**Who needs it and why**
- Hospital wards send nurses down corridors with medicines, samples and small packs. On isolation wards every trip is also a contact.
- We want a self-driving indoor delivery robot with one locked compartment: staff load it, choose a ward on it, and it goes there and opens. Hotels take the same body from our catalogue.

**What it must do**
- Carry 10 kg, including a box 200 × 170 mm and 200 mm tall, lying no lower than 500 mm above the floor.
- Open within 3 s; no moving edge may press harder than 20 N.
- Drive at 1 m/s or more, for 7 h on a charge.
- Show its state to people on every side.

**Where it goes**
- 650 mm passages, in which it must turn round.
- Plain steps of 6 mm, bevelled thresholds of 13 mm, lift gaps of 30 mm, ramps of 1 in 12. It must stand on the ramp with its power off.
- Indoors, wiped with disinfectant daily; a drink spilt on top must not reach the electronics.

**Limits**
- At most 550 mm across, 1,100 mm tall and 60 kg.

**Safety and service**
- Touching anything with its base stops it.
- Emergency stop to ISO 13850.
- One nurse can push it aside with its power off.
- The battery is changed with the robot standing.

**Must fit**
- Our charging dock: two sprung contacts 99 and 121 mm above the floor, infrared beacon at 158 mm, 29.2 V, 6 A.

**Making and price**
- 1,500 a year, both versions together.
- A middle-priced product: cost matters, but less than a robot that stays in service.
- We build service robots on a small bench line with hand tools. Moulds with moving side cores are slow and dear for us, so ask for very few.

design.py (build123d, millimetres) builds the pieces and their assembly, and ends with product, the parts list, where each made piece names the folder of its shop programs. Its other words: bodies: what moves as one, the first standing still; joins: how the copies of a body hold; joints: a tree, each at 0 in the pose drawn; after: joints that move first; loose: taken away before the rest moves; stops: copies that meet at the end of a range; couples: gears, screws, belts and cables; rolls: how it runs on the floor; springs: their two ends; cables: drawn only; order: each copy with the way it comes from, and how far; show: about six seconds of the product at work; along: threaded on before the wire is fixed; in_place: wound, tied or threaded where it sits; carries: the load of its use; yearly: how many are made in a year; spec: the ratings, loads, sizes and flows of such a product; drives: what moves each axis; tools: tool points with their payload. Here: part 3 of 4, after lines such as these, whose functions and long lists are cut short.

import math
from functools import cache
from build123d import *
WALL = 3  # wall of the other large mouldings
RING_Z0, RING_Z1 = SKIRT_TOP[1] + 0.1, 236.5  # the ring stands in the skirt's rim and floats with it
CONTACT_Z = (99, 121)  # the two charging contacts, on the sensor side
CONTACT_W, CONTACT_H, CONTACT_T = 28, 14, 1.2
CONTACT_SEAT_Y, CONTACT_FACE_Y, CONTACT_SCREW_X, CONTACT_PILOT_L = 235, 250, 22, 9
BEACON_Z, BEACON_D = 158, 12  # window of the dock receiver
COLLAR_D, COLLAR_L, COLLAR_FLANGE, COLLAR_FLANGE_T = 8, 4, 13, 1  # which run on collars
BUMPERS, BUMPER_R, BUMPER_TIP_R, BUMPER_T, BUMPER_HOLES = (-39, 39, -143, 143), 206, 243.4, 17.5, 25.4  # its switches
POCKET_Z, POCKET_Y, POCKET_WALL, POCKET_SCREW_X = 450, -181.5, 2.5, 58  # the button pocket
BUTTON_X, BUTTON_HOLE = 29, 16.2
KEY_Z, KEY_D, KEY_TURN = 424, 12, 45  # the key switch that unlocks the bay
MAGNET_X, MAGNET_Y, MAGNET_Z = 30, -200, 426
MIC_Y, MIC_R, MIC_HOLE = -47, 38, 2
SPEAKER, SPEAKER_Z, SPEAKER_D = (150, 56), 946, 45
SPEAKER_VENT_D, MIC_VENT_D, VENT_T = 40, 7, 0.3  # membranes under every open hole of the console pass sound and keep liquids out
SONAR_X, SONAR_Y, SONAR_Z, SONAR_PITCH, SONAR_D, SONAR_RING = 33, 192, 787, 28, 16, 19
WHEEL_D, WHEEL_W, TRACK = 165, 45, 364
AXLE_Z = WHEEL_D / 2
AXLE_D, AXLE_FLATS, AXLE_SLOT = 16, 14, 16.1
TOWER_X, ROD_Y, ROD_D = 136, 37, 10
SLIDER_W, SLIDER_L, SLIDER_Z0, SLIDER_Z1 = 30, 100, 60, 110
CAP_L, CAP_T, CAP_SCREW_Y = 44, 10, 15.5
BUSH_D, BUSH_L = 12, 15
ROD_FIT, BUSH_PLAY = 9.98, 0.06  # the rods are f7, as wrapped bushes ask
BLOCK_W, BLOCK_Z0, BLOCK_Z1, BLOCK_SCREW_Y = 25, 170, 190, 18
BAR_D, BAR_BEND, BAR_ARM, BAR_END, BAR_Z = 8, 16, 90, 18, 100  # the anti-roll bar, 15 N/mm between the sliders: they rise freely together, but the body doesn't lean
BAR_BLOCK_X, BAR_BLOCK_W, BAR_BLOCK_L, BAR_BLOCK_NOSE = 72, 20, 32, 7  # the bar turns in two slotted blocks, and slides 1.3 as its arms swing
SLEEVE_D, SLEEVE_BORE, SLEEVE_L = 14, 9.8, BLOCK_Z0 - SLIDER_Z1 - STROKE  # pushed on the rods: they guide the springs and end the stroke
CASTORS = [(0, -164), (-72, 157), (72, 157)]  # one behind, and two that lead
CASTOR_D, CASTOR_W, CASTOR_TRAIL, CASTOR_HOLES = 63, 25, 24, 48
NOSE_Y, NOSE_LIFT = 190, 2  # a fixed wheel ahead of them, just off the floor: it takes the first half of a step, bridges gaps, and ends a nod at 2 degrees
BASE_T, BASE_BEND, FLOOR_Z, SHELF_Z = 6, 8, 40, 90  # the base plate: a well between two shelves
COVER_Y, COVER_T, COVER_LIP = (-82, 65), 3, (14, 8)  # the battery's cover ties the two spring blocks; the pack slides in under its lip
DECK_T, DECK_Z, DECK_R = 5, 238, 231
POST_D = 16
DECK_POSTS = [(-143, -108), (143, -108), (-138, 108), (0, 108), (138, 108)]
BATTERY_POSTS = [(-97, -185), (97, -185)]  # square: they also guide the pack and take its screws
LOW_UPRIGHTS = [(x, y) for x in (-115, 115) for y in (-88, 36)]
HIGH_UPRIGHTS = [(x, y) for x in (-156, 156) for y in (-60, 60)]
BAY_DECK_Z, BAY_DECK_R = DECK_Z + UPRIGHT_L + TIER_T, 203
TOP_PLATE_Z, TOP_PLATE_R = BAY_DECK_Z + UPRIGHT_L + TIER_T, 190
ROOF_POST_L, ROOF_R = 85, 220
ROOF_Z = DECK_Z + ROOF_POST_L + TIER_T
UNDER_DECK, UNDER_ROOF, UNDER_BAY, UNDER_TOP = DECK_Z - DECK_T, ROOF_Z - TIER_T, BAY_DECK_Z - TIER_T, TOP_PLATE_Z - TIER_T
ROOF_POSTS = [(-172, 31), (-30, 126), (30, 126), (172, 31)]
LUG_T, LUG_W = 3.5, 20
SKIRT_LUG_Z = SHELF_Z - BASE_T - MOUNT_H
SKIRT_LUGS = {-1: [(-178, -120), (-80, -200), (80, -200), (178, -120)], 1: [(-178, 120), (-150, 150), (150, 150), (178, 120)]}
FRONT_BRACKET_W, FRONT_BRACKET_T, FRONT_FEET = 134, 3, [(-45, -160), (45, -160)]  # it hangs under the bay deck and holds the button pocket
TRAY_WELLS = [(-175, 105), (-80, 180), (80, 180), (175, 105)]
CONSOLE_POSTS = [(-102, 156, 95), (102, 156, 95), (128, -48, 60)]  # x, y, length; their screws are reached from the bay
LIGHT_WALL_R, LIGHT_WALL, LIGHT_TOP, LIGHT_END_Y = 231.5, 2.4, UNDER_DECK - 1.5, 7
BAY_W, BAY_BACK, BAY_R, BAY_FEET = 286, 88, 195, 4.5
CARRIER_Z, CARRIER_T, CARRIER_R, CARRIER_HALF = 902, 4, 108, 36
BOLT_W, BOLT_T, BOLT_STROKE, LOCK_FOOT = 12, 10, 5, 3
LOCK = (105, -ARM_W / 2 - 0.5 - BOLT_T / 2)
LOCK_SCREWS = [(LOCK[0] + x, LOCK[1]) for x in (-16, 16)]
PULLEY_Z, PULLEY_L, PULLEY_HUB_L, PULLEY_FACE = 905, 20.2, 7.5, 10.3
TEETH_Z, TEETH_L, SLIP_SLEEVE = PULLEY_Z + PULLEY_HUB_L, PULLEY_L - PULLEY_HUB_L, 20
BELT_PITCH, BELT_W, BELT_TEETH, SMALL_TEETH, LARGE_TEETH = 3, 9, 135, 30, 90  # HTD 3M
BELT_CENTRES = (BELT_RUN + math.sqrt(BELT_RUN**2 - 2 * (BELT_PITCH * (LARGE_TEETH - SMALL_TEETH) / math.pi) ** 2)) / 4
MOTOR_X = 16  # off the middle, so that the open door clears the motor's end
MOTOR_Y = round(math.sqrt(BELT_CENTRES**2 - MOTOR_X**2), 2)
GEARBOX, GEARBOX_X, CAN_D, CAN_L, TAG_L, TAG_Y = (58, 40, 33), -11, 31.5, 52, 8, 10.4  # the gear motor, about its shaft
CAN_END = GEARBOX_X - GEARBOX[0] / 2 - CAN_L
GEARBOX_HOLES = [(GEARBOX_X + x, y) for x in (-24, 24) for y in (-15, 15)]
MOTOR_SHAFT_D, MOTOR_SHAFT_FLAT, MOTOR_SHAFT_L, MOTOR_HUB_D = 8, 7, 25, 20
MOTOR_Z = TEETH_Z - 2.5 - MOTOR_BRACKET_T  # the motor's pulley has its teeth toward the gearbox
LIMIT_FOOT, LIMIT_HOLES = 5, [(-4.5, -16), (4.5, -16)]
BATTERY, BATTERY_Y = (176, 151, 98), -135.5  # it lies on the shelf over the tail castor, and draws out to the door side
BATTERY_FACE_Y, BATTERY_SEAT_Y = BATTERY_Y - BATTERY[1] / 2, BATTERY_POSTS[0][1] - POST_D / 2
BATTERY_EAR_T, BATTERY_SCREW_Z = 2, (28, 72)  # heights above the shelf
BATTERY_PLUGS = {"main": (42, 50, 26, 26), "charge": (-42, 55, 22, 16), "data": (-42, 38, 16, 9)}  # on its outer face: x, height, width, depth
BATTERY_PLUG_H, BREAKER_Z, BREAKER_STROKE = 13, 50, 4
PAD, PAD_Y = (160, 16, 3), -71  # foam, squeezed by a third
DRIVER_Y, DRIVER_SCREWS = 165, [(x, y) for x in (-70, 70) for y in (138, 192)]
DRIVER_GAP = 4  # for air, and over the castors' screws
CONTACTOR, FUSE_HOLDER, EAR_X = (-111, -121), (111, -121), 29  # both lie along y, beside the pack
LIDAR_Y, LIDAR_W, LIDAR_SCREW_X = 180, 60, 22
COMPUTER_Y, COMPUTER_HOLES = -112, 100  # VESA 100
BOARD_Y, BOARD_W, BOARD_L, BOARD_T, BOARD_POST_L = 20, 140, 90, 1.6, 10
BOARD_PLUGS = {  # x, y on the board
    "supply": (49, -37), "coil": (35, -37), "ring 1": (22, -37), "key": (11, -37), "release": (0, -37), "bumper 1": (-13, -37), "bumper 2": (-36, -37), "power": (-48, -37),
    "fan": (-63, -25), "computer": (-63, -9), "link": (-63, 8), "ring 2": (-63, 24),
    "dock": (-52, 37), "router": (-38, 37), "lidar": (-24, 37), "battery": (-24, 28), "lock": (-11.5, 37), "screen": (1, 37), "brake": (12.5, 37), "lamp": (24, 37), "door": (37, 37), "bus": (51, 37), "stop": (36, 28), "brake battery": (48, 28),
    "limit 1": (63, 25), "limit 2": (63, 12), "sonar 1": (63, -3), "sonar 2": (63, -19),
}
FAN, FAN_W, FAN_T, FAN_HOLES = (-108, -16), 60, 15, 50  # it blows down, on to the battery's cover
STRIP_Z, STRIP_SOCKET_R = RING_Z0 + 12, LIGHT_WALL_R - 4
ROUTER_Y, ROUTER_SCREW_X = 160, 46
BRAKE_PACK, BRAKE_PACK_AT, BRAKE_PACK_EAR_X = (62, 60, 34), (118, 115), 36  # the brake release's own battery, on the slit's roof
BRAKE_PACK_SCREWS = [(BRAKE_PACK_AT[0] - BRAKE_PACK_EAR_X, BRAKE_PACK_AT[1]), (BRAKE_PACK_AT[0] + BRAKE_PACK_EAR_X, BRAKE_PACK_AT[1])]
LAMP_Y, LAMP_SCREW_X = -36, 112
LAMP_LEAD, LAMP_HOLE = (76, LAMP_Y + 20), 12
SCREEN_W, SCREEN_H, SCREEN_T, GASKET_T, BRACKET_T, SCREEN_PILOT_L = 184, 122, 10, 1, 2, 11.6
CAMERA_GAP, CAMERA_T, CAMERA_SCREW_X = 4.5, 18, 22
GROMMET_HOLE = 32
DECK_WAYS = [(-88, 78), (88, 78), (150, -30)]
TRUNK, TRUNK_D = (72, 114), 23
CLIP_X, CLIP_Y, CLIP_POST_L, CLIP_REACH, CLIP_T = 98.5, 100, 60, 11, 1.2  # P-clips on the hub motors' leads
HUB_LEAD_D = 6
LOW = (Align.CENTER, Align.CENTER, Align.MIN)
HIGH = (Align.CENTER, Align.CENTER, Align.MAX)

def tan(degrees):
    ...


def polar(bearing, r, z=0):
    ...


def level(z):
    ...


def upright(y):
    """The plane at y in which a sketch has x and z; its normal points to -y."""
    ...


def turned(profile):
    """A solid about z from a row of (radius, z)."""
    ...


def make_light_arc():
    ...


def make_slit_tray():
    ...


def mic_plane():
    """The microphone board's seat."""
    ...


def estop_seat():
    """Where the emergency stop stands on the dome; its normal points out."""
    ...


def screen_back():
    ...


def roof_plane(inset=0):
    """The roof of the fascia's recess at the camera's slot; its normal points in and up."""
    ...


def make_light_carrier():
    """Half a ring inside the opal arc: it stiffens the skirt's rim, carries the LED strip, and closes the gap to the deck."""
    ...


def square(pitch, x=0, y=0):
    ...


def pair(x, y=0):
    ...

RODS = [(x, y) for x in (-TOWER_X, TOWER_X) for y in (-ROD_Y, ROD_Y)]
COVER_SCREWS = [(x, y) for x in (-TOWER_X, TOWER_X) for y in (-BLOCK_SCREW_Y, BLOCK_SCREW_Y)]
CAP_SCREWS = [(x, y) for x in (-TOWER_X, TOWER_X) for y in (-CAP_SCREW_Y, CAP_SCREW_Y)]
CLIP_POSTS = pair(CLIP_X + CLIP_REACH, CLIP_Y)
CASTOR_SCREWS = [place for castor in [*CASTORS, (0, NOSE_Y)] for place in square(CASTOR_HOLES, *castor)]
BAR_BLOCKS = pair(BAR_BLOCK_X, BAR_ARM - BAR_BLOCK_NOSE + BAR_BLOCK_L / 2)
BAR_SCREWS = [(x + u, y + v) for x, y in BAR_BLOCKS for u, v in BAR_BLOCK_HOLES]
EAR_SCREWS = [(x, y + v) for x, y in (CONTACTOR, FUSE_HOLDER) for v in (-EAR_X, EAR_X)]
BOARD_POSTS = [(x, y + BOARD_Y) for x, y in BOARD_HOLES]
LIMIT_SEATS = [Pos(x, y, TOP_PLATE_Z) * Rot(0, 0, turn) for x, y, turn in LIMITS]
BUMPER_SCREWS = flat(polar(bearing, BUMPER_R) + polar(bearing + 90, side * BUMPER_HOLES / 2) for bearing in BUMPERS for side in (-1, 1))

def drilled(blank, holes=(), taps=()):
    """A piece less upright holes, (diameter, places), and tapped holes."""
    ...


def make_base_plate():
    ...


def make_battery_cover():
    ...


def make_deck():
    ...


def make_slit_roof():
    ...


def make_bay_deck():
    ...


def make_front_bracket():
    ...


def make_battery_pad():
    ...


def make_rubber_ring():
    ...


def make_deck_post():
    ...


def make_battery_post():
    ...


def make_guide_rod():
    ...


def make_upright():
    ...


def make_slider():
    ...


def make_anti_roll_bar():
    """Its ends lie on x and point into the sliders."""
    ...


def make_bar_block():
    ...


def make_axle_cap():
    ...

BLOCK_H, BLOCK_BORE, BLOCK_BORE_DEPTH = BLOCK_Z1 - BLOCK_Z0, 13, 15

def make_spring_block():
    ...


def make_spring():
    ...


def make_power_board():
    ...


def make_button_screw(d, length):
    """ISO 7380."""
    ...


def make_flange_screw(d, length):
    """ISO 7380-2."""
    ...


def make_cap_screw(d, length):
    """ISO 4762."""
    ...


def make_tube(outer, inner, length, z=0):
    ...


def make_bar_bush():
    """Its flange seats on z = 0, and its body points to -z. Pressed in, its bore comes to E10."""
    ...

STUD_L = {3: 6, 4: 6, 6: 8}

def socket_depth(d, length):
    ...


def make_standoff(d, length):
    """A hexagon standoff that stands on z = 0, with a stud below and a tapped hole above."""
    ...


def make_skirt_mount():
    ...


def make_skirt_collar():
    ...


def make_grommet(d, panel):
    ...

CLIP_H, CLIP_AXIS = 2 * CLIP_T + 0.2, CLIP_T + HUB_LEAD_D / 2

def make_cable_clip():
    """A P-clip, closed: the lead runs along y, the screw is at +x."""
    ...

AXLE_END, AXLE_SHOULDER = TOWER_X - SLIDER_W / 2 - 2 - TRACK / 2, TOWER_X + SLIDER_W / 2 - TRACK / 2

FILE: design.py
@cache
def make_hub_stator():
    """The hub motor's fixed part, along z from the wheel's middle plane: axle with flats, and wound stator."""
    with BuildPart() as stator:
        add(turned([(0, AXLE_END), (AXLE_D / 2, AXLE_END), (AXLE_D / 2, AXLE_SHOULDER), (11, AXLE_SHOULDER), (11, -24), (8.5, -24), (8.5, -13), (56, -13), (56, 13), (8.5, 13), (8.5, 19), (0, 19)]))
        with Locations(*((x, 0, AXLE_SHOULDER) for x in (-AXLE_FLATS / 2 - 2, AXLE_FLATS / 2 + 2))):
            Box(4, AXLE_D, 40, align=HIGH, mode=Mode.SUBTRACT)
    return stator.part


@cache
def make_hub_rotor():
    """Magnet ring and both covers, with their bearings."""
    half = WHEEL_W / 2
    with BuildPart() as rotor:
        add(turned([(8.55, -half - 1), (20, -half - 1), (24, 2 - half), (60, 2 - half), (62, -half), (66, -half), (66, half), (62, half), (60, half - 2), (24, half - 2), (20, half + 1), (0, half + 1), (0, 20), (8.55, 20), (8.55, 14), (56.6, 14), (56.6, -14), (8.55, -14)]))
        with Locations((0, 0, half - 2)):
            with PolarLocations(55, 6):
                Cylinder(3.2, 1.6, align=LOW)
    return rotor.part


@cache
def make_hub_tyre():
    with BuildPart() as tyre:
        add(make_tube(WHEEL_D, 132, WHEEL_W, -WHEEL_W / 2))
        fillet(tyre.edges().filter_by(GeomType.CIRCLE).group_by(SortBy.RADIUS)[-1], 8)
    return tyre.part


CASTOR_H, CASTOR_PLATE_T = SHELF_Z - BASE_T, 3


@cache
def make_castor_plate():
    with BuildPart() as plate:
        with BuildSketch():
            RectangleRounded(60, 60, 5)
        extrude(amount=-CASTOR_PLATE_T)
        Cylinder(20, 8, align=HIGH)
        Cylinder(5, 11, align=HIGH)
    return drilled(plate.part, [(5.5, square(CASTOR_HOLES))])


@cache
def make_castor_fork():
    axle = (-CASTOR_TRAIL, CASTOR_D / 2 - CASTOR_H)
    with BuildPart() as fork:
        with BuildSketch(Plane.YZ) as leg:
            Polygon((-24, -10), (14, -10), (axle[0] + 9, axle[1] - 7), (axle[0] - 8, axle[1] - 7), align=None)
            fillet(leg.vertices().group_by(Axis.Y)[0], 6)
        extrude(amount=16.5, both=True)
        with Locations((0, 0, -13)):
            Box(28, 100, 80, align=HIGH, mode=Mode.SUBTRACT)
        with Locations((0, 0, -8.05)):
            Cylinder(21, 4.95, align=HIGH)
        Cylinder(5.05, 11.5, align=HIGH, mode=Mode.SUBTRACT)
        with BuildSketch(Plane.YZ):
            with Locations(axle):
                Circle(4)
        extrude(amount=18, both=True)
    return fork.part


@cache
def make_nose_fork():
    axle = NOSE_LIFT + CASTOR_D / 2 - CASTOR_H
    with BuildPart() as bracket:
        with BuildSketch(Plane.YZ) as leg:
            Polygon((-9, axle - 8), (9, axle - 8), (17, 0), (-17, 0), align=None)
            fillet(leg.vertices().group_by(Axis.Y)[0], 6)
        extrude(amount=16.5, both=True)
        Box(28, 100, 80, align=HIGH, mode=Mode.SUBTRACT)
        with BuildSketch():
            RectangleRounded(60, 60, 5)
        extrude(amount=-CASTOR_PLATE_T)
        with BuildSketch(Plane.YZ):
            with Locations((0, axle)):
                Circle(4)
        extrude(amount=18, both=True)
    return drilled(bracket.part, [(5.5, square(CASTOR_HOLES))])


@cache
def make_castor_wheel():
    r, half = CASTOR_D / 2, CASTOR_W / 2
    with BuildPart() as wheel:
        add(turned([(4.05, -13.9), (9, -13.9), (10, -6), (22, -6), (24, -half), (r, -half), (r, half), (24, half), (22, 6), (10, 6), (9, 13.9), (4.05, 13.9)]))
        fillet(wheel.edges().filter_by(GeomType.CIRCLE).group_by(SortBy.RADIUS)[-1], 4)
    return wheel.part


def case(width, length, height, radius, ears=(), hole=4.5):
    """A bought unit's case on z = 0, with a flange 2 thick out to its screws."""
    with BuildPart() as unit:
        with BuildSketch():
            RectangleRounded(width, length, radius)
        extrude(amount=height)
        if ears:
            with BuildSketch():
                RectangleRounded(2 * max(x for x, _ in ears) + 10, 2 * max(y for _, y in ears) + 12, 3)
                with Locations(*ears):
                    Circle(hole / 2, mode=Mode.SUBTRACT)
            extrude(amount=2)
    return unit.part


@cache
def make_battery():
    face = upright(-BATTERY[1] / 2)
    with BuildPart() as battery:
        add(case(*BATTERY, 6))
        with BuildSketch(upright(BATTERY_SEAT_Y - BATTERY_Y)):  # its ears
            with Locations((0, sum(BATTERY_SCREW_Z) / 2)):
                RectangleRounded(2 * BATTERY_POSTS[1][0] + POST_D, 60, 4)
            with Locations(*((x, z) for x, _ in BATTERY_POSTS for z in BATTERY_SCREW_Z)):
                Circle(2.75, mode=Mode.SUBTRACT)
        extrude(amount=BATTERY_EAR_T)
        with BuildSketch(face):  # keyed sockets with their angled plugs, a grip, and the breaker's collar
            for x, z, width, depth in BATTERY_PLUGS.values():
                with Locations((x, z)):
                    RectangleRounded(width, depth, 2)
            with Locations((0, BATTERY[2] - 12)):
                RectangleRounded(80, 8, 3)
            with Locations((0, BREAKER_Z)):
                Circle(11)
                Circle(6.05, mode=Mode.SUBTRACT)
        extrude(amount=BATTERY_PLUG_H)
    return battery.part


@cache
def make_breaker_knob():
    """Pulled out, it cuts the pack off from all its sockets."""
    return turned([(0, 0), (6, 0), (6, BATTERY_PLUG_H + 4), (9, BATTERY_PLUG_H + 5), (9, BATTERY_PLUG_H + 8), (0, BATTERY_PLUG_H + 8)])


@cache
def make_motor_driver():
    with BuildPart() as driver:
        add(case(128, 86, 31, 2, [(x, y - DRIVER_Y) for x, y in DRIVER_SCREWS]))
        with Locations((0, 22, 31)):  # cooling ribs
            with GridLocations(8, 0, 14, 1):
                Box(4, 36, 6, align=HIGH, mode=Mode.SUBTRACT)
        with Locations((0, -33, 31)):  # plug-in terminals
            with GridLocations(24, 0, 5, 1):
                Box(20, 12, 8, align=LOW)
    return driver.part


@cache
def make_contactor():
    with BuildPart() as contactor:
        add(case(46, 40, 42, 4, pair(EAR_X)))
        with Locations(*((x, y, 42) for x, y in pair(13, 6))):
            Cylinder(5, 8, align=LOW)
    return contactor.part


@cache
def make_fuse_holder():
    with BuildPart() as holder:
        add(case(46, 34, 22, 3, pair(EAR_X)))
        with Locations(*((x, y, 22) for x, y in [*pair(15), (0, 10)])):  # out at 40 A, in, out at 7.5 A
            Cylinder(5, 6, align=LOW)
    return holder.part


def with_threads(blank, d, places, depth):
    with BuildPart() as unit:
        add(blank)
        with Locations(*places):
            Cylinder(d / 2, depth, align=LOW, mode=Mode.SUBTRACT)
    return unit.part


@cache
def make_lidar():
    with BuildPart() as lidar:
        add(case(LIDAR_W, LIDAR_W, 38, 5))
        with Locations((0, 0, 38)):  # the hood, with the beam 52 above the foot
            Cone(29, 25, 29, align=LOW)
            with GridLocations(48, 48, 2, 2):  # the heads of its cover's screws
                Cone(2.75, 2, 1.5, align=LOW)
    return with_threads(lidar.part, 4, pair(LIDAR_SCREW_X), 8)


@cache
def make_computer():
    with BuildPart() as computer:
        add(case(160, 120, 54, 4))
        with Locations((0, 0, 54)):  # cooling ribs
            with GridLocations(8, 0, 19, 1):
                Box(5, 130, 12, align=HIGH, mode=Mode.SUBTRACT)
        with Locations((0, 60, 24)):  # sockets
            with GridLocations(24, 0, 6, 1):
                Box(16, 4, 12)
    return with_threads(computer.part, 4, square(COMPUTER_HOLES), 8)


@cache
def make_router():
    with BuildPart() as router:
        add(case(82, 44, 25, 2, pair(ROUTER_SCREW_X), 3.4))
        with Locations(*((x, y, 25) for x, y in pair(28, 8))):  # aerials
            Cone(4.5, 3.5, 105, align=LOW)
    return router.part


@cache
def make_brake_battery():
    return case(*BRAKE_PACK, 4, pair(BRAKE_PACK_EAR_X), 3.4)


@cache
def make_fan_frame():
    with BuildPart() as frame:
        add(case(FAN_W, FAN_W, FAN_T, 4))
        Cylinder(28.5, FAN_T, align=LOW, mode=Mode.SUBTRACT)
        Cylinder(14.5, 2.4, align=LOW)
        with PolarLocations(21, 3):
            Box(16, 3.8, 2.4, align=LOW)
    return drilled(frame.part, [(4.3, square(FAN_HOLES))])


@cache
def make_fan_rotor():
    with BuildPart() as rotor:
        with Locations((0, 0, 2.4)):
            Cylinder(14.5, 12, align=LOW)
        with Locations((0, 0, 8.6)):
            with PolarLocations(19.8, 7):
                Box(13.6, 15, 1, rotation=(38, 0, 0))
    return rotor.part

@cache
def make_led_strip():
    lean = 0.4 / (LIGHT_TOP - RING_Z0)
    (r0, z0), (r1, z1) = ((LIGHT_WALL_R + 0.05 - lean * (z - RING_Z0), z) for z in (STRIP_Z - 5, STRIP_Z + 5))
    with BuildPart() as strip:
        add(turned([(r0, z0), (r0 + 2, z0), (r1 + 2, z1), (r1, z1)]))
        split(bisect_by=Plane((0, LIGHT_END_Y / 2, 0), z_dir=(0, 1, 0)))
        with Locations((STRIP_SOCKET_R, LIGHT_END_Y / 2, STRIP_Z)):  # its socket
            Box(8, LIGHT_END_Y - 1, 11, align=(Align.MIN, Align.CENTER, Align.CENTER))
    return strip.part


@cache
def make_bay_lamp():
    return case(2 * LAMP_SCREW_X - 12, 12, 8, 3, pair(LAMP_SCREW_X), 3.4)


@cache
def make_screen():
    with BuildPart() as screen:
        add(case(SCREEN_W, SCREEN_H, SCREEN_T, 3))
        Box(140, 60, 12, align=HIGH)  # its computer and amplifier
    return screen.part


@cache
def make_loudspeaker():
    r = SPEAKER_D / 2
    return turned([(0, -5.5), (10, -5.5), (11, -3.6), (r - 3, -3.2), (r, -1.5), (r, 0), (r - 2, 0), (8, -1.6), (0, -0.8)])


@cache
def make_membrane(d):
    with BuildPart() as membrane:
        Cylinder(d / 2, VENT_T, align=LOW)
    return membrane.part


@cache
def make_microphone_array():
    with BuildPart() as array:
        Cylinder(MIC_R + 7, 1.6, align=HIGH)
        Box(30, 22, 7, align=HIGH)
        Cylinder(3, 2, align=LOW)
        with PolarLocations(MIC_R, 6, start_angle=90):
            Cylinder(2.5, 2, align=LOW)
    return array.part


@cache
def make_depth_camera():
    """Its back lies on z = 0; it looks along +z."""
    with BuildPart() as camera:
        add(case(100, 20, CAMERA_T, 8))
        with Locations(*((x, 0, CAMERA_T) for x in (-38, -10, 12, 38))):
            Cylinder(3.5, 0.8, align=HIGH, mode=Mode.SUBTRACT)
    return with_threads(camera.part, 3, pair(CAMERA_SCREW_X), 6)


@cache
def make_sonar():
    with BuildPart() as sonar:
        Box(48, 20, 1.6, align=HIGH)
        with Locations(*pair(SONAR_PITCH / 2)):
            Cylinder(SONAR_D / 2, 8.5, align=LOW)
    return sonar.part


@cache
def make_dock_receiver():
    return turned([(0, -6), (BEACON_D / 2 + 2, -6), (BEACON_D / 2 + 2, 0), (BEACON_D / 2, 0), (BEACON_D / 2, 12), (0, 13)])


LIMIT_H = CARRIER_Z - CARRIER_T - 2 - TOP_PLATE_Z


@cache
def make_limit_switch():
    """Inductive; it senses the carrier 2 above its face."""
    with BuildPart() as switch:
        Box(18, 18, LIMIT_H, align=LOW)
        with Locations((0, -15)):
            Box(18, 12, LIMIT_FOOT, align=LOW)
    return drilled(switch.part, [(3.4, LIMIT_HOLES)])


@cache
def make_bumper_switch():
    """It lies on its side, with its holes on x and its plunger toward -y."""
    with BuildPart() as switch:
        with Locations((0, -3)):
            add(case(49, 24, BUMPER_T, 2))
        with BuildSketch(upright(-15)):
            with Locations((0, BUMPER_T / 2)):
                Circle(6)
        extrude(amount=12)
        with BuildSketch(upright(-27)):
            with Locations((0, BUMPER_T / 2)):
                Circle(3.55)
        extrude(amount=-15, mode=Mode.SUBTRACT)
    return drilled(switch.part, [(4.2, pair(BUMPER_HOLES / 2))])


@cache
def make_bumper_plunger():
    tip = BUMPER_TIP_R - BUMPER_R
    return turned([(0, 21), (3.5, 21), (3.5, tip - 1), (2, tip), (0, tip)])


LOCK_H = CARRIER_Z - CARRIER_T - 1 - TOP_PLATE_Z


@cache
def make_lock_case():
    with BuildPart() as lock:
        add(case(22, 24, LOCK_H, 2))
        add(case(42, 24, LOCK_FOOT, 2))
        with Locations((0, 0, LOCK_H)):
            Box(BOLT_W + 0.2, BOLT_T + 0.2, 20, align=HIGH, mode=Mode.SUBTRACT)
    return drilled(lock.part, [(4.5, [(x - LOCK[0], 0) for x, _ in LOCK_SCREWS])])


@cache
def make_lock_bolt():
    """Its spring holds it out. The carrier's arm rides over its bevel as the door shuts."""
    with BuildPart() as bolt:
        with Locations((0, 0, LOCK_H + BOLT_STROKE - 0.5)):
            Box(BOLT_W, BOLT_T, 19, align=HIGH)
        chamfer(bolt.edges().group_by(Axis.Z)[-1].sort_by(Axis.Y)[0], 4)
    return bolt.part


@cache
def make_stop_button():
    """With the yellow ground under its head."""
    return turned([(0, -28), (7.5, -28), (7.5, -10), (8, -10), (8, 0), (20, 0), (20, 1.5), (10, 1.5), (10, 5), (6.05, 5), (6.05, -2), (0, -2)])


@cache
def make_stop_head():
    with BuildPart() as head:
        add(turned([(0, 2), (6, 2), (6, 13), (15, 13), (15, 26), (0, 27)]))
        fillet(head.edges().filter_by(GeomType.CIRCLE).group_by(SortBy.RADIUS)[-1].sort_by(Axis.Z)[-1], 4)
    return head.part


@cache
def make_push_button():
    return turned([(0, -24), (7, -24), (7, -12), (8, -12), (8, 0), (9, 0), (8.5, 1.5), (6, 1.5), (6, -5), (0, -5)])


@cache
def make_push_cap():
    return turned([(0, -3), (5.95, -3), (5.95, 1.5), (0, 1.5)])


@cache
def make_key_switch():
    return turned([(0, -24), (5, -24), (5, -12), (KEY_D / 2, -12), (KEY_D / 2, 0), (7.5, 0), (7, 2), (4.05, 2), (4.05, -12), (0, -12)])


@cache
def make_key_barrel():
    with BuildPart() as barrel:
        add(turned([(0, -12), (4, -12), (4, 2), (0, 2)]))
        Box(5, 1.4, 20, mode=Mode.SUBTRACT)
    return barrel.part


@cache
def make_panel_nut(d, flats):
    with BuildPart() as nut:
        with BuildSketch():
            RegularPolygon(flats / 2, 6, major_radius=False)
            Circle(d / 2, mode=Mode.SUBTRACT)
        extrude(amount=-3)
    return nut.part


@cache
def make_gearbox():
    """The worm gear motor's case: its face lies on z = 0, the motor at -x."""
    height = GEARBOX[2]
    with BuildPart() as gearbox:
        with Locations((GEARBOX_X, 0, -height)):
            add(case(*GEARBOX, 3))
        with Locations(Pos(CAN_END, 0, -height / 2) * Rot(0, 90, 0)):
            Cylinder(CAN_D / 2, CAN_L, align=LOW)
        with Locations(*((CAN_END - TAG_L / 2, y, -height / 2) for y in (-TAG_Y, TAG_Y))):  # solder tags
            Box(TAG_L, 0.5, 2.8)
        Cylinder(6.5, 1, align=LOW)
        Cylinder(MOTOR_SHAFT_D / 2 + 0.05, 2 * height, mode=Mode.SUBTRACT)
        with Locations(*GEARBOX_HOLES):
            Cylinder(2, 6, align=HIGH, mode=Mode.SUBTRACT)
    return gearbox.part


@cache
def make_motor_shaft():
    r, foot = MOTOR_SHAFT_D / 2, -GEARBOX[2]
    with BuildPart() as shaft:
        add(turned([(0, foot), (r, foot), (r, MOTOR_SHAFT_L - 0.4), (r - 0.4, MOTOR_SHAFT_L), (0, MOTOR_SHAFT_L)]))
        with Locations((MOTOR_SHAFT_FLAT, 0, MOTOR_SHAFT_L - 12)):
            Box(MOTOR_SHAFT_D, MOTOR_SHAFT_D, 12, align=LOW, mode=Mode.SUBTRACT)
    return shaft.part


def pitch_radius(teeth):
    return teeth * BELT_PITCH / (2 * math.pi)


def toothed_rim(teeth, bore):
    tip, flange = pitch_radius(teeth) - 0.38, (TEETH_L - PULLEY_FACE) / 2
    with BuildPart() as rim:
        with Locations((0, 0, 0), (0, 0, TEETH_L - flange)):
            Cylinder(tip + 2.3, flange, align=LOW)
        with BuildSketch(level(flange)):
            Circle(tip)
            with PolarLocations(tip, teeth):
                SlotOverall(2.56, 1.9, mode=Mode.SUBTRACT)
        extrude(amount=PULLEY_FACE)
        Cylinder(bore / 2, TEETH_L, align=LOW, mode=Mode.SUBTRACT)
    return rim.part


@cache
def make_motor_pulley():
    with BuildPart() as pulley:
        add(toothed_rim(SMALL_TEETH, MOTOR_SHAFT_D))
        add(make_tube(MOTOR_HUB_D, MOTOR_SHAFT_D, PULLEY_HUB_L, TEETH_L))
        with Locations(Pos(0, 0, TEETH_L + PULLEY_HUB_L / 2) * Rot(0, 90, 0)):
            Cylinder(2, MOTOR_HUB_D, align=LOW, mode=Mode.SUBTRACT)
    return pulley.part


@cache
def make_door_pulley():
    return toothed_rim(LARGE_TEETH, SLIP_SLEEVE + 0.05)


@cache
def make_slip_hub():
    """Hub, two friction rings, disc spring and nut, which grip the door's pulley between them."""
    sleeve, low, high = SLIP_SLEEVE / 2, PULLEY_HUB_L, PULLEY_L
    with BuildPart() as hub:
        add(turned([(5, 0), (16.5, 0), (16.5, low - 1), (20, low - 1), (20, low), (sleeve, low), (sleeve, high), (20, high), (20, high + 2), (14, high + 3.5), (14, high + 8), (5, high + 8)]))
        with Locations(Pos(0, 0, PULLEY_HUB_L / 2) * Rot(0, 90, 0)):
            Cylinder(2.5, 20, align=LOW, mode=Mode.SUBTRACT)
    return hub.part


@cache
def make_belt():
    """Its back and cords round both pulleys, the small one on +y."""
    large, small = pitch_radius(LARGE_TEETH), pitch_radius(SMALL_TEETH)
    lean = math.degrees(math.asin((large - small) / BELT_CENTRES))
    with BuildPart() as belt:
        with BuildSketch():
            for grow, mode in ((0.8, Mode.ADD), (-0.37, Mode.SUBTRACT)):
                near = [polar(side * (90 + lean), large + grow) for side in (1, -1)]
                far = [polar(side * (90 + lean), small + grow) + (0, BELT_CENTRES) for side in (1, -1)]
                with BuildLine():
                    ThreePointArc(near[1], (0, -large - grow), near[0])
                    Line(near[0], far[0])
                    ThreePointArc(far[0], (0, BELT_CENTRES + small + grow), far[1])
                    Line(far[1], near[1])
                make_face(mode=mode)
        extrude(amount=BELT_W / 2, both=True)
    return belt.part


# ================================================================ places
FLIP = Rot(180, 0, 0)
TO_DOOR, TO_SENSORS = Rot(90, 0, 0), Rot(-90, 0, 0)  # a piece's z along -y, along +y
SIDES = (-1, 1)


def above(places, z):
    return [Pos(x, y, z) for x, y in places]


def below(places, z):
    return [Pos(x, y, z) * FLIP for x, y in places]


TOWERS = pair(TOWER_X)
HUBS = [Pos(side * TRACK / 2, 0, AXLE_Z) * Rot(0, 90 * side, 0) for side in SIDES]
CAP_Z = AXLE_Z - AXLE_FLATS / 2 - CAP_T
CASTOR_AXLES = [(x, y - CASTOR_TRAIL, CASTOR_D / 2) for x, y in CASTORS]
NOSE_AXLE = (0, NOSE_Y, NOSE_LIFT + CASTOR_D / 2)
CLIP_Z = SHELF_Z + CLIP_POST_L
CLIPS = [Pos(side * CLIP_X, CLIP_Y, CLIP_Z) * Rot(0, 0, 90 - 90 * side) for side in SIDES]
DRIVER_Z = SHELF_Z + DRIVER_GAP
BOARD_Z = DECK_Z + BOARD_POST_L
SPILL_Z = BAY_DECK_Z + BAY_FEET + WALL
CONTACTS = [Plane((0, CONTACT_SEAT_Y, z), x_dir=(0, 0, 1), z_dir=(0, 1, 0)).location for z in CONTACT_Z]
CAMERA_BACK = roof_plane(CAMERA_GAP + CAMERA_T).location
BUTTONS = [Pos(x, POCKET_Y, POCKET_Z) * TO_DOOR for x in (-BUTTON_X, BUTTON_X)]
ESTOP = estop_seat().location
KEY_SEAT = Pos(0, POCKET_Y, KEY_Z) * TO_DOOR
BREAKER = (0, BATTERY_FACE_Y, SHELF_Z + BREAKER_Z)
MAGNETS = [Pos(x, MAGNET_Y, MAGNET_Z) * TO_DOOR for x in (-MAGNET_X, MAGNET_X)]
BUMPER_SEATS = [Location(polar(bearing, BUMPER_R, SHELF_Z), bearing) for bearing in BUMPERS]
CONSOLE_SEATS = [Pos(x, y, TOP_PLATE_Z + length) * FLIP for x, y, length in CONSOLE_POSTS]
GRUB_Z = PULLEY_Z + PULLEY_HUB_L / 2
BELT_Z, BELT_TURN = TEETH_Z + TEETH_L / 2, -math.degrees(math.atan2(MOTOR_X, MOTOR_Y))


# ================================================================ lists for the product
def copies(name, *numbers):
    return [f"{name}-{k}" for k in numbers]


def every(name, count, first=1):
    return copies(name, *range(first, first + count))


def made(name, material, finish):
    return {name: {"folder": name.lower().replace(" ", "_").replace("-", "_"), "material": material, "finish": finish}}


def standard(bought, *names):
    return {name: {"bought": bought} for name in names}


def unit(name, bought, material, finish, grams, *threads):
    return {name: {"bought": bought, "material": material, "finish": finish, "grams": grams, **({"threads": list(threads)} if threads else {})}}


def thread(d, start, end, male=False, pitch=None):
    return {"male": male, "d": d, "pitch": pitch or {3: 0.5, 4: 0.7, 5: 0.8, 6: 1}[d], "from": list(start), "to": list(end)}


def sockets(d, places, depth):
    return [thread(d, (x, y, 0), (x, y, depth)) for x, y in places]


def standoffs(d, length, *names):
    threads = thread(d, (0, 0, 0), (0, 0, -STUD_L[d]), male=True), thread(d, (0, 0, length), (0, 0, length - socket_depth(d, length)))
    grams = round({3: 0.19, 4: 0.32, 6: 0.65}[d] * length, 1)
    return {name: unit(name, f"male-female hexagon standoff M{d} x {length} + {STUD_L[d]}, steel", "free-cutting steel 11SMnPb30", "zinc steel", grams, *threads)[name] for name in names}


def flange_screws(d, length, *names):
    bought, grams = f"flanged button head screw ISO 7380-2 M{d} x {length}, with a nylon patch", {4: 1.4, 5: 3}[d]
    return {name: unit(name, bought, "bolt steel 23MnB4", "zinc steel", grams, thread(d, (0, 0, 0), (0, 0, -length), male=True))[name] for name in names}


def put(names, way=None, travel=30):
    step = {"put": [names] if isinstance(names, str) else names}
    return {**step, "from": [round(v, 4) for v in way], "travel": travel} if way else step


def reach(names, *moves):
    """Parts that come in by several straight moves, given from their place outward."""
    return {"put": [names] if isinstance(names, str) else names, "path": [[round(v, 2) for v in move] for move in moves]}


def group(name, *steps):
    return {"group": name, "steps": list(steps)}


UP, DOWN, LEFT, RIGHT, DOOR_SIDE, SENSOR_SIDE = (0, 0, 1), (0, 0, -1), (-1, 0, 0), (1, 0, 0), (0, -1, 0), (0, 1, 0)
STEEL, ALUMINIUM, ALUMINIUM_SHEET = "mild steel S235", "aluminium 6061-T6", "aluminium 5052-H32"
WHITE, BLACK = "white plastic", "#0b0b0d plastic"
HUB_MOTOR = "6.5 inch brushless hub servo motor 24 V 150 W, 5.5 N m, with 4096-line encoder, 4 N m power-off brake and tyre"  # both brakes give 97 N: they hold the loaded robot on 1 in 8, on a wet floor too, and a full stop leaves the rear castor down
CASTOR = "swivel castor 63 x 25, plate 60 x 60, polyurethane tread, 40 kg"
NOSE_CASTOR = "fixed castor 63 x 25, 82 high, plate 60 x 60, polyurethane tread, 60 kg"
BATTERY_PACK = "LiFePO4 battery pack 25.6 V 20 Ah with protection board, thermistor, RS-485 charge gauge, 50 A push-pull breaker, shrouded plugs, fused charging socket and mounting ears"
GEAR_MOTOR = "self-locking worm gear motor, 24 V 14 W, 30 rpm, 1.8 N m, 58 x 40, D shaft 8 x 25"
SLIP_PULLEY = f"timing pulley HTD 3M, {LARGE_TEETH} teeth, 9 mm belt, on a friction torque limiter set to 2 N m, bore 10"  # 10 N at the door's upright edge, 18 N at the inner end of its top edge
DOOR_LOCK = "solenoid lock 12 V 5 W, sprung bevelled bolt 12 x 10, stroke 5, with a contact that closes when the bolt is out"
BUMPER_SWITCH = "plunger switch 49 x 24 x 17.5, break contact 24 V 1 A, pretravel 0.5, overtravel 8.5"
STOP_BUTTON = "emergency stop switch 16 mm, red head 30 mm on a yellow ground 40 mm, latching, two positively opened break contacts 24 V 3 A, IP65, with a sealing ring"
POWER_BUTTON = "push switch 16 mm, momentary, 24 V 1 A"
RELEASE_BUTTON = "push switch 16 mm, momentary, blue, one break and one make contact, 24 V 3 A"
BRAKE_BATTERY = "LiFePO4 battery pack 25.6 V 0.6 Ah, eight cells 14500, with protection board and mounting ears"
KEY_SWITCH = "key switch 12 mm, spring return, 24 V 1 A"
FAN_UNIT = "fan 12 V 1.5 W, 60 x 15"
BUTTON_THREAD = thread(16, (0, 0, 0), (0, 0, -10), male=True, pitch=1)
WHEEL_NAMES = {1: "left", 2: "right"}
KEYS = [("power button", "Power cap-1", -BUTTON_X, 2), ("release button", "Release cap-1", BUTTON_X, 2)]  # name, cap, x, stroke


def wheel_unit(k):
    """One hub motor clamped in its slider."""
    return group(
        f"{WHEEL_NAMES[k]} drive",
        put(f"Slider-{k}"),
        put(copies("Bush", 4 * k - 3, 4 * k - 1), DOWN),
        put(copies("Bush", 4 * k - 2, 4 * k), UP),
        put(f"Bar bush-{k}", (-SIDES[k - 1], 0, 0)),
        put([f"Hub stator-{k}", f"Hub rotor-{k}", f"Hub tyre-{k}"], DOWN, 120),
        put(f"Axle cap-{k}", DOWN),
        put(copies("Axle screw", 2 * k - 1, 2 * k), DOWN, 40),
    )


def light_unit(k):
    """Half of the light ring."""
    return group(f"light {k}", put(f"Light carrier-{k}"), put(f"LED strip-{k}", UP), put(f"Light arc-{k}", UP, 50))


# ================================================================ cables
def lead(d, finish, *corners, moving=None):
    """A cable along straights, each corner rounded to 3.3 diameters; moving: the body that its first bend rides on."""
    points = [Vector(p) for p in corners]
    ways = [(b - a).normalized() for a, b in zip(points, points[1:])]
    row = [(points[0], ways[0])]
    for corner, before, after in zip(points[1:], ways, ways[1:]):
        back = 3.3 * d * tan(before.get_angle(after) / 2)
        row += [(corner - before * back, before), (corner + after * back, after)]
    row.append((points[-1], ways[-1]))
    return {"d": d, "finish": finish, "through": [[moving if moving and k < 3 else "frame", [round(v, 2) for v in at], [round(v, 4) for v in way]] for k, (at, way) in enumerate(row)]}


def twin(*corners):
    """A red and a black wire side by side."""
    return [lead(1.6, finish, *(Vector(p) + Vector(0.6, 0.6, 0.6) * side for p in corners)) for side, finish in zip(SIDES, (DARK, RED))]


def riser(x, y, *heights):
    return [(x, y, z) for z in heights]


def plug(name, height, aside=0):
    """Up from a plug of the power board."""
    x, y = BOARD_PLUGS[name]
    return riser(x + aside, y + BOARD_Y, BOARD_Z + BOARD_T, height)


def port(k, height):
    """Out of a socket of the computer, and up."""
    x, y, z = 24 * k - 60, COMPUTER_Y + 62, DECK_Z + 24
    return [(x, y, z), *riser(x, y + 17, z, height)]


def way_down(k, dx, dy, top, bottom):
    return riser(DECK_WAYS[k][0] + dx, DECK_WAYS[k][1] + dy, top, bottom)


def trunk(i, j, foot, top):
    """A lane of the loom that climbs behind the bay."""
    return riser(TRUNK[0] + 6.5 * i, TRUNK[1] + 6.5 * j, foot, top)


def terminal(k, height, aside=0):
    """Down into a terminal of the motor driver."""
    return riser(24 * k - 48 + aside, DRIVER_Y - 33, height, DRIVER_Z + 39)


def hub_lead(side, slider):
    """Out of the axle, in a free bow to its clip, and on to the driver."""
    x, z = side * CLIP_X, CLIP_Z + CLIP_AXIS
    cable = lead(HUB_LEAD_D, DARK, (side * (TRACK / 2 + AXLE_END), 0, AXLE_Z), *riser(x, 0, AXLE_Z, z), (x, DRIVER_Y - 33, z), *terminal(2 + 2 * side, z), moving=slider)
    cable["through"][3:5] = [["frame", [x, CLIP_Y - 10, z], [0, 1, 0]]]
    return cable


def on(plane, *points):
    return [plane.from_local_coords(p) for p in points]


def limit_lead(k, x, y):
    """Into the side of a limit switch that faces x, y of its own frame."""
    return on(Plane(LIMIT_SEATS[k]), (30 * x, 30 * y, 9), (9 * x, 9 * y, 9))


def pack_lead(name, up, x):
    """Sideways out of a plug of the battery, and round its post to x; unplugged, it swings clear of the pack."""
    middle, height, width, _ = BATTERY_PLUGS[name]
    side, y, z = math.copysign(1, middle), BATTERY_FACE_Y - 8, SHELF_Z + height + up
    return [(middle + side * width / 2, y, z), (side * 86, y, z), (side * x, y + 0.85 * (x - 86), z)]


def bumper_lead(k, aside, height):
    """Down on to a terminal of a bumper switch."""
    at = polar(BUMPERS[k], BUMPER_R - 5) + polar(BUMPERS[k] + 90, aside)
    return riser(at.X, at.Y, height, SHELF_Z + BUMPER_T)


RED, DARK, GREY = "red rubber", "black rubber", "grey rubber"
FUSE_IN, FUSE_OUT, FUSE_SMALL = ((FUSE_HOLDER[0] + x, FUSE_HOLDER[1] + y) for x, y in ((0, -15), (0, 15), (-10, 0)))
SWITCH_IN, SWITCH_OUT, SWITCH_COIL = ((CONTACTOR[0] + x, CONTACTOR[1] + y) for x, y in ((-6, -13), (-6, 13), (10, -10)))
FUSE_Z, SWITCH_Z = SHELF_Z + 28, SHELF_Z + 50
ROUTER_PORT, LIDAR_PORT = (ROUTER_Y - 22, ROOF_Z + 13), (LIDAR_Y - LIDAR_W / 2, DECK_Z + 12)  # y, z
TAG_X, TAG_Z = MOTOR_X + CAN_END - TAG_L, MOTOR_Z - GEARBOX[2] / 2
CAMERA_PORT = roof_plane(CAMERA_GAP + CAMERA_T / 2).from_local_coords((50, 0))

# Rails
#   25.6 V, 20 Ah: battery, its 50 A breaker, which is the isolator, and the fuse block; from the 40 A fuse to contactor and motor driver (6 mm2, 30 A peak), from the 7.5 A fuse to the power board (1.5 mm2).
#   25.6 V, 1.3 A, the stop circuit, on a 3 A fuse of its own: through both contacts of the stop button to the brakes and the door's H-bridge, and on through the release button's break contact to the contactor's coil.
#   25.6 V, 0.6 A, the brake release's own battery: through the release button's make contact and a diode to the brakes alone. The power board charges it.
#   12 V, twice 3 A, from the power board: computer, lidar and fan (2.5 A); screen, router, light ring, bay lamp, door lock and limit switches (2.7 A).
#   5 V, 0.3 A, from the power board: its controller, sonars, dock receiver. USB 5 V: depth camera (computer), microphones (screen).
#   Charging, 29.2 V 6 A: the two contacts go to the battery's fused charging socket, which its protection board keeps dead off the dock. There is no mains in the robot.
# Drivers and inputs
#   Hub motors and their encoders: the motor driver, one hybrid cable each; commands come over RS-485 ("bus"; "link" to the computer).
#   Battery: its gauge gives charge left and charging current on the same bus ("battery"). The robot docks at 10%.
#   Power button: a press starts both 12 V converters, and the controller holds them on. It lets go at a second press or at 5% of charge: then 0.7 mA flow.
#   Brakes, 0.3 A each, shut without power: the board's output "brake", by way of the driver's terminals and the hybrid cables.
#   Stop button: it cuts all three drives and shuts both brakes, whatever the controller does. Only the held release button opens the brakes again.
#   Release button: only while it is held, it drops the contactor and feeds the brakes from their own battery, also with the stop latched or the pack flat or out. For a long way the controller, which reads it, lets the wheels follow a push at 0.5 m/s at most.
#   Door motor: the board's H-bridge ("door"), held to 0.5 A; the controller reads its shunt and reverses the door at 0.3 A, 9 N, until the shut switch answers.
#   Door lock: the output "lock", on while the door moves. Its bolt's contact comes back on the same plug; the bay counts as locked only with the shut switch on and the bolt out.
#   Key switch ("key"): while it is turned, it starts the converters and draws the bolt, without the controller.
#   Bumper switches, two in series on each half of the skirt ("bumper 1" and "bumper 2"), limit switches, sonars and dock receiver: inputs of the board. Loudspeakers: the screen's amplifier.
# Plugs of the power board: each pin-out has its own series and pin count. JST XH carries 12 V, PH the contacts, the bus and the 5 V sensors, XA and EH the stop circuit, VH the supply.
# The leads to front, console and sensor side skirt have service loops: each cover comes off far enough for a hand to undo them.
# Air comes in at the vents in the slit's back wall, passes board and computer, and leaves through the fan and under the skirt.
CABLES = [
    lead(5, RED, *pack_lead("main", -2, 113), *riser(*FUSE_IN, 138, FUSE_Z)),
    lead(5, RED, *riser(*FUSE_OUT, FUSE_Z, 208), *riser(*SWITCH_IN, 208, SWITCH_Z)),
    lead(5, RED, *riser(*SWITCH_OUT, SWITCH_Z, 212), (-66, 70, 203), *terminal(1, 203)),
    lead(5, DARK, *pack_lead("main", 4, 121), (121, -95, 144), (95, -40, 144), (24, 110, 158), *terminal(2, 158)),
    lead(3, RED, *plug("supply", 266, 2), *way_down(2, -4, -5, 266, 217), *riser(*FUSE_SMALL, 217, FUSE_Z)),
    lead(3, DARK, *plug("supply", 276, -2), *way_down(2, -3, 5, 276, 209), (122, -40, 209), (122, -110, 209), (122, -160, 149), *pack_lead("main", 9, 122)[::-1]),
    *(
        lead(3.5, finish, (side * 26.5, CONTACT_SEAT_Y - CONTACT_T, z), *riser(side * 26.5, 220, z, 180), (side * 100, 165, 226), (side * 14, 140, 226), (side * 14, 20, 226), (-113 - 3 * side, -147, 223 - 3 * side), (-113 - 3 * side, -165, 145 + 3 * side), *pack_lead("charge", 3 * side, 113 + 3 * side)[::-1])
        for side, z, finish in zip(SIDES, CONTACT_Z, (DARK, RED))
    ),
    *(hub_lead(side, f"{name} slider") for side, name in zip(SIDES, WHEEL_NAMES.values())),
    lead(4, GREY, *plug("coil", 288), *way_down(2, 4, -6, 288, 204), (160, -130, 200), *riser(*SWITCH_COIL, 200, SWITCH_Z - 8)),
    lead(4, GREY, *plug("bus", 275), *way_down(1, 4, -2, 275, 207), *terminal(3, 207, 5)),
    lead(4, GREY, *plug("brake", 266), (36, 84, 266), *way_down(1, -5, 6, 266, 217), *terminal(3, 217, -4)),
    *(  # with a slack bow, for the skirt's travel and to reach the plug
        lead(1.4, finish, *(Vector(p) + Vector(k - 1, side * (k - 1), 2 * (k - 1)) for p in [*plug(name, height), *way_down(way, 5 * side, 5 * side, height, STRIP_Z), (side * 172, side * 70, STRIP_Z), (side * 200, side * 70, STRIP_Z)]), *((side * r, side * LIGHT_END_Y / 2, STRIP_Z + 2 * (k - 1)) for r in (200, STRIP_SOCKET_R)))
        for name, height, way, side in (("ring 1", 300, 2, 1), ("ring 2", 272, 0, -1)) for k, finish in enumerate((DARK, GREY, RED))
    ),
    lead(4, GREY, *plug("dock", 282), *way_down(0, 4, 4, 282, 215), *riser(-95, 190, 215, BEACON_Z), (0, 190, BEACON_Z), (0, CONTACT_SEAT_Y - 6, BEACON_Z)),
    lead(3, GREY, *plug("battery", 292), *way_down(0, -5, 5, 292, 214), (-129, 40, 214), (-129, -130, 214), (-140, -160, 128), *pack_lead("data", 0, 135)[::-1]),
    lead(3, GREY, *plug("bumper 1", 312), *way_down(1, -4, -6, 312, 224), (100, -120, 224), *bumper_lead(1, 5, 224)),
    lead(3, GREY, *plug("bumper 2", 284), *way_down(0, 5, -5, 284, 205), *bumper_lead(2, -5, 205)),
    *(lead(3, GREY, *bumper_lead(k, aside, height)[::-1], *bumper_lead(k + 1, -aside, height)) for k, aside, height in ((0, -20, 212), (2, -20, 150))),
    lead(4.5, DARK, *port(0, 295), *plug("computer", 295)[::-1]),
    lead(4, GREY, *port(1, 305), *plug("link", 305)[::-1]),
    *twin(*plug("fan", 266), *riser(FAN[0] + 20, FAN[1] + 44, 266, DECK_Z + 8), (FAN[0] + 20, FAN[1] + FAN_W / 2, DECK_Z + 8)),
    lead(4, DARK, *plug("lidar", 285), *riser(-21, 90, 285, LIDAR_PORT[1]), (-21, *LIDAR_PORT)),
    lead(4.5, GREY, *port(2, 295), *riser(-12, 90, 295, LIDAR_PORT[1]), (-12, *LIDAR_PORT)),
    lead(4, DARK, *plug("router", ROUTER_PORT[1]), (-20, 105, ROUTER_PORT[1]), (-20, *ROUTER_PORT)),
    lead(4.5, GREY, *port(3, ROUTER_PORT[1]), (12, *ROUTER_PORT)),
    *(lead(4, GREY, *plug(name, POCKET_Z), *riser(x, -60, POCKET_Z, 350), *riser(x, -110, 350, POCKET_Z), (x, POCKET_Y + back, POCKET_Z)) for name, x, back in (("power", -BUTTON_X, 24), ("release", BUTTON_X, 24))),
    lead(3, GREY, *plug("key", 315), (40, -17, KEY_Z), *riser(14, -60, KEY_Z, 330), *riser(0, -125, 330, KEY_Z), (0, POCKET_Y + 24, KEY_Z)),
    lead(3.5, GREY, *plug("stop", 345), *riser(100, 75, 352, 445), *trunk(0.5, 0.5, 465, 886), (112, 132, 886), *on(estop_seat(), (0, 0, -50), (0, 0, -28))),
    lead(3, GREY, *plug("brake battery", 334), (110, 70, ROOF_Z + 11), (110, BRAKE_PACK_AT[1] - BRAKE_PACK[1] / 2, ROOF_Z + 11)),
    lead(4, DARK, *plug("screen", 340), *trunk(0, 0, 480, 900), *riser(130, 52, 900, 929), *on(screen_back(), (50, 22, -32), (50, 22, -12))),
    lead(4.5, GREY, *port(4, 360), *trunk(-1, 0, 480, 900), *riser(116, 46, 898, 929), *on(screen_back(), (58, 6, -32), (58, 6, -12))),
    lead(4.5, GREY, *port(5, 380), *trunk(1, 0, 500, CAMERA_PORT.Z), CAMERA_PORT + (38, 0, 0), CAMERA_PORT),
    *(
        lead(1.8, finish, *plug("door", 340, side * 1.2), *trunk(side * 0.16, 1 + side * 0.16, 420, 884 + side), (56, 126 + side, 884 + side), (41, MOTOR_Y + TAG_Y * side, 869), *riser(TAG_X - 14, MOTOR_Y + TAG_Y * side, 869, TAG_Z), (TAG_X, MOTOR_Y + TAG_Y * side, TAG_Z))
        for side, finish in zip(SIDES, (DARK, RED))
    ),
    *twin(*plug("lamp", 400), *trunk(1, -1, 520, 892), (81, 30, 892), *riser(*LAMP_LEAD, 892, UNDER_TOP - 5), (LAMP_LEAD[0], LAMP_Y + 6, UNDER_TOP - 5)),
    lead(3.5, GREY, *plug("lock", 420), *trunk(0.5, -0.5, 500, 884), (134, 20, 884), (134, LOCK[1], 884), (LOCK[0] + 11, LOCK[1], 884)),
    lead(4, GREY, *plug("limit 1", 360), *trunk(0, -1, 400, 884), (80, 70, TOP_PLATE_Z + 9), *limit_lead(0, 0, -1)),
    lead(4, GREY, *plug("limit 2", 440), *trunk(-1, -1, 480, 884), (35, 48, TOP_PLATE_Z + 9), *limit_lead(1, -1, 0)),
    *(lead(4, GREY, *plug(f"sonar {k}", 350), (62 + side * 10, 25, 380), *trunk(*lane, 700), (side * SONAR_X, 165, SONAR_Z), (side * SONAR_X, SONAR_Y - 1.6, SONAR_Z)) for k, side, lane in ((1, -1, (-1, 1, 440)), (2, 1, (1, 1, 420)))),
    *(wire for side in SIDES for wire in twin(*on(screen_back(), (side * 70, -10, -8), (side * 90, -10, -8)), *riser(side * SPEAKER[0], SPEAKER[1], SPEAKER_Z - 20, SPEAKER_Z - 5.5))),
    lead(4, GREY, *on(screen_back(), (0, -30, -8), (0, -50, -8)), *on(mic_plane(), (0, 55, -4.3), (0, 11, -4.3))),
]


if __name__ == "__main__":
    assembly = Compound(children=[
        Pos() * make_base_plate(),  # Base plate-1
        *[at * make_guide_rod() for at in above(RODS, FLOOR_Z)],  # Guide rod
        *[at * make_flange_screw(5, 12) for at in below(RODS, FLOOR_Z - BASE_T)],  # Rod screw
        *[at * make_rubber_ring() for at in above(RODS, FLOOR_Z)],  # Rubber ring
        *[Pos(side * TOWER_X, 0, SLIDER_Z0) * Rot(0, 0, 90 + 90 * side) * make_slider() for side in SIDES],  # Slider
        *[Pos(x, y, z) * make_tube(BUSH_D, ROD_FIT + BUSH_PLAY, BUSH_L) for x, y in RODS for z in (SLIDER_Z0, SLIDER_Z1 - BUSH_L)],  # Bush
        *[at * make_axle_cap() for at in above(TOWERS, CAP_Z)],  # Axle cap
        *[at * make_cap_screw(6, 20) for at in below(CAP_SCREWS, CAP_Z)],  # Axle screw
        *[at * make_hub_stator() for at in HUBS],  # Hub stator
        *[at * make_hub_rotor() for at in HUBS],  # Hub rotor
        *[at * make_hub_tyre() for at in HUBS],  # Hub tyre
        *[at * make_tube(SLEEVE_D, SLEEVE_BORE, SLEEVE_L) for at in above(RODS, BLOCK_Z0 - SLEEVE_L)],  # Stop sleeve
        *[at * make_spring() for at in above(RODS, SLIDER_Z1)],  # Spring
        *[at * make_spring_block() for at in above(TOWERS, BLOCK_Z0)],  # Spring block
        *[at * make_flange_screw(5, 12) for at in above(RODS, BLOCK_Z1 - BLOCK_BORE_DEPTH)],  # Block screw
        Pos(0, 0, BAR_Z) * make_anti_roll_bar(),  # Anti-roll bar-1
        *[Pos(side * (TOWER_X - SLIDER_W / 2), 0, BAR_Z) * Rot(0, -90 * side, 0) * make_bar_bush() for side in SIDES],  # Bar bush
        *[at * make_bar_block() for at in above(BAR_BLOCKS, SHELF_Z)],  # Bar block
        *[at * make_button_screw(4, 25) for at in above(BAR_SCREWS, SHELF_Z + BAR_BLOCK_W)],  # Bar screw
        *[at * make_castor_plate() for at in above(CASTORS, CASTOR_H)],  # Castor plate
        *[at * make_castor_fork() for at in above(CASTORS, CASTOR_H)],  # Castor fork
        *[Pos(*axle) * Rot(0, 90, 0) * make_castor_wheel() for axle in CASTOR_AXLES],  # Castor wheel
        Pos(0, NOSE_Y, CASTOR_H) * make_nose_fork(),  # Nose fork-1
        Pos(*NOSE_AXLE) * Rot(0, 90, 0) * make_castor_wheel(),  # Nose wheel-1
        *[at * make_button_screw(5, 8) for at in below(CASTOR_SCREWS, CASTOR_H - CASTOR_PLATE_T)],  # Castor screw
        Pos(0, BATTERY_Y, SHELF_Z) * make_battery(),  # Battery-1
        Pos(*BREAKER) * TO_DOOR * make_breaker_knob(),  # Breaker knob-1

        *[Pos(x, BATTERY_SEAT_Y - BATTERY_EAR_T, SHELF_Z + z) * TO_DOOR * make_button_screw(5, 12) for x, _ in BATTERY_POSTS for z in BATTERY_SCREW_Z],  # Battery screw
        Pos(0, PAD_Y, SHELF_Z + BATTERY[2]) * make_battery_pad(),  # Battery pad-1
        Pos() * make_battery_cover(),  # Battery cover-1
        *[at * make_button_screw(5, 12) for at in above(COVER_SCREWS, BLOCK_Z1 + COVER_T)],  # Cover screw
        *[at * make_tube(8, 4.3, DRIVER_GAP) for at in above(DRIVER_SCREWS, SHELF_Z)],  # Driver spacer
        Pos(0, DRIVER_Y, DRIVER_Z) * make_motor_driver(),  # Motor driver-1
        *[at * make_button_screw(4, 10) for at in above(DRIVER_SCREWS, DRIVER_Z + 2)],  # Driver screw
        Pos(*CONTACTOR, SHELF_Z) * Rot(0, 0, 90) * make_contactor(),  # Contactor-1
        Pos(*FUSE_HOLDER, SHELF_Z) * Rot(0, 0, 90) * make_fuse_holder(),  # Fuse holder-1
        *[at * make_button_screw(4, 6) for at in above(EAR_SCREWS, SHELF_Z + 2)],  # Shelf screw
        *[at * make_bumper_switch() for at in BUMPER_SEATS],  # Bumper switch
        *[at * Pos(0, 0, BUMPER_T / 2) * TO_DOOR * make_bumper_plunger() for at in BUMPER_SEATS],  # Bumper plunger
        *[at * make_button_screw(4, 25) for at in above(BUMPER_SCREWS, SHELF_Z + BUMPER_T)],  # Bumper screw
        *[at * make_skirt_mount() for at in below([*SKIRT_LUGS[-1], *SKIRT_LUGS[1]], SHELF_Z - BASE_T)],  # Skirt mount
        *[at * make_skirt_collar() for at in below(SKIRT_LUGS[-1], SKIRT_LUG_Z)],  # Skirt collar
        *[at * make_button_screw(4, 10) for at in below(SKIRT_LUGS[-1], SKIRT_LUG_Z - COLLAR_L - COLLAR_FLANGE_T)],  # Collar screw
        *[at * make_standoff(4, CLIP_POST_L) for at in above(CLIP_POSTS, SHELF_Z)],  # Clip post
        *[at * make_cable_clip() for at in CLIPS],  # Cable clip
        *[at * make_button_screw(4, 8) for at in above(CLIP_POSTS, CLIP_Z + CLIP_H)],  # Clip screw
        *[at * make_deck_post() for at in above(DECK_POSTS, SHELF_Z)],  # Deck post
        *[at * make_battery_post() for at in above(BATTERY_POSTS, SHELF_Z)],  # Battery post
        *[at * make_button_screw(6, 16) for at in below([*DECK_POSTS, *BATTERY_POSTS], SHELF_Z - BASE_T)],  # Post screw
        Pos() * make_deck(),  # Deck-1
        *[at * make_button_screw(6, 16) for at in above([*DECK_POSTS, *BATTERY_POSTS], DECK_Z)],  # Deck screw
        *[at * make_grommet(GROMMET_HOLE, DECK_T) for at in above(DECK_WAYS, DECK_Z)],  # Deck grommet
        *[Rot(0, 0, turn) * make_light_carrier() for turn in (0, 180)],  # Light carrier
        *[Rot(0, 0, turn) * make_led_strip() for turn in (0, 180)],  # LED strip
        *[Rot(0, 0, turn) * make_light_arc() for turn in (0, 180)],  # Light arc
        Pos(0, COMPUTER_Y, DECK_Z) * make_computer(),  # Computer-1
        Pos(0, LIDAR_Y, DECK_Z) * make_lidar(),  # Lidar-1
        *[at * make_button_screw(4, 10) for at in below([*square(COMPUTER_HOLES, 0, COMPUTER_Y), *pair(LIDAR_SCREW_X, LIDAR_Y)], UNDER_DECK)],  # Unit screw
        *[at * make_standoff(3, BOARD_POST_L) for at in above(BOARD_POSTS, DECK_Z)],  # Board post
        Pos(0, BOARD_Y, BOARD_Z) * make_power_board(),  # Power board-1
        *[at * make_button_screw(3, 6) for at in above(BOARD_POSTS, BOARD_Z + BOARD_T)],  # Board screw
        Pos(*FAN, DECK_Z) * make_fan_frame(),  # Fan frame-1
        Pos(*FAN, DECK_Z) * make_fan_rotor(),  # Fan rotor-1
        *[at * make_button_screw(4, 20) for at in above(square(FAN_HOLES, *FAN), DECK_Z + FAN_T)],  # Fan screw
        Pos() * make_slit_tray(),  # Slit tray-1
        *[at * make_flange_screw(4, 8) for at in above(TRAY_WELLS, DECK_Z + LUG_T)],  # Tray screw
        *[at * make_standoff(4, ROOF_POST_L) for at in above(ROOF_POSTS, DECK_Z)],  # Roof post
        Pos() * make_slit_roof(),  # Slit roof-1
        *[at * make_button_screw(4, 12) for at in above(ROOF_POSTS, ROOF_Z)],  # Roof screw
        Pos(0, ROUTER_Y, ROOF_Z) * make_router(),  # Router-1
        *[at * make_button_screw(3, 6) for at in above(pair(ROUTER_SCREW_X, ROUTER_Y), ROOF_Z + 2)],  # Router screw
        Pos(*BRAKE_PACK_AT, ROOF_Z) * make_brake_battery(),  # Brake battery-1
        *[at * make_button_screw(3, 6) for at in above(BRAKE_PACK_SCREWS, ROOF_Z + 2)],  # Brake battery screw
        *[at * make_upright() for at in [*above(LOW_UPRIGHTS, DECK_Z), *above(HIGH_UPRIGHTS, BAY_DECK_Z)]],  # Upright
        *[at * make_button_screw(6, 16) for at in [*below(LOW_UPRIGHTS, UNDER_DECK), *below(HIGH_UPRIGHTS, UNDER_BAY)]],  # Foot screw
        *[at * make_button_screw(6, 16) for at in [*above(LOW_UPRIGHTS, BAY_DECK_Z), *above(HIGH_UPRIGHTS, TOP_PLATE_Z)]],  # Head screw
        Pos() * make_bay_deck(),  # Bay deck-1
        Pos() * make_front_bracket(),  # Front bracket-1
        *[at * make_button_screw(4, 8) for at in below(FRONT_FEET, UNDER_BAY - FRONT_BRACKET_T)],  # Front bracket screw
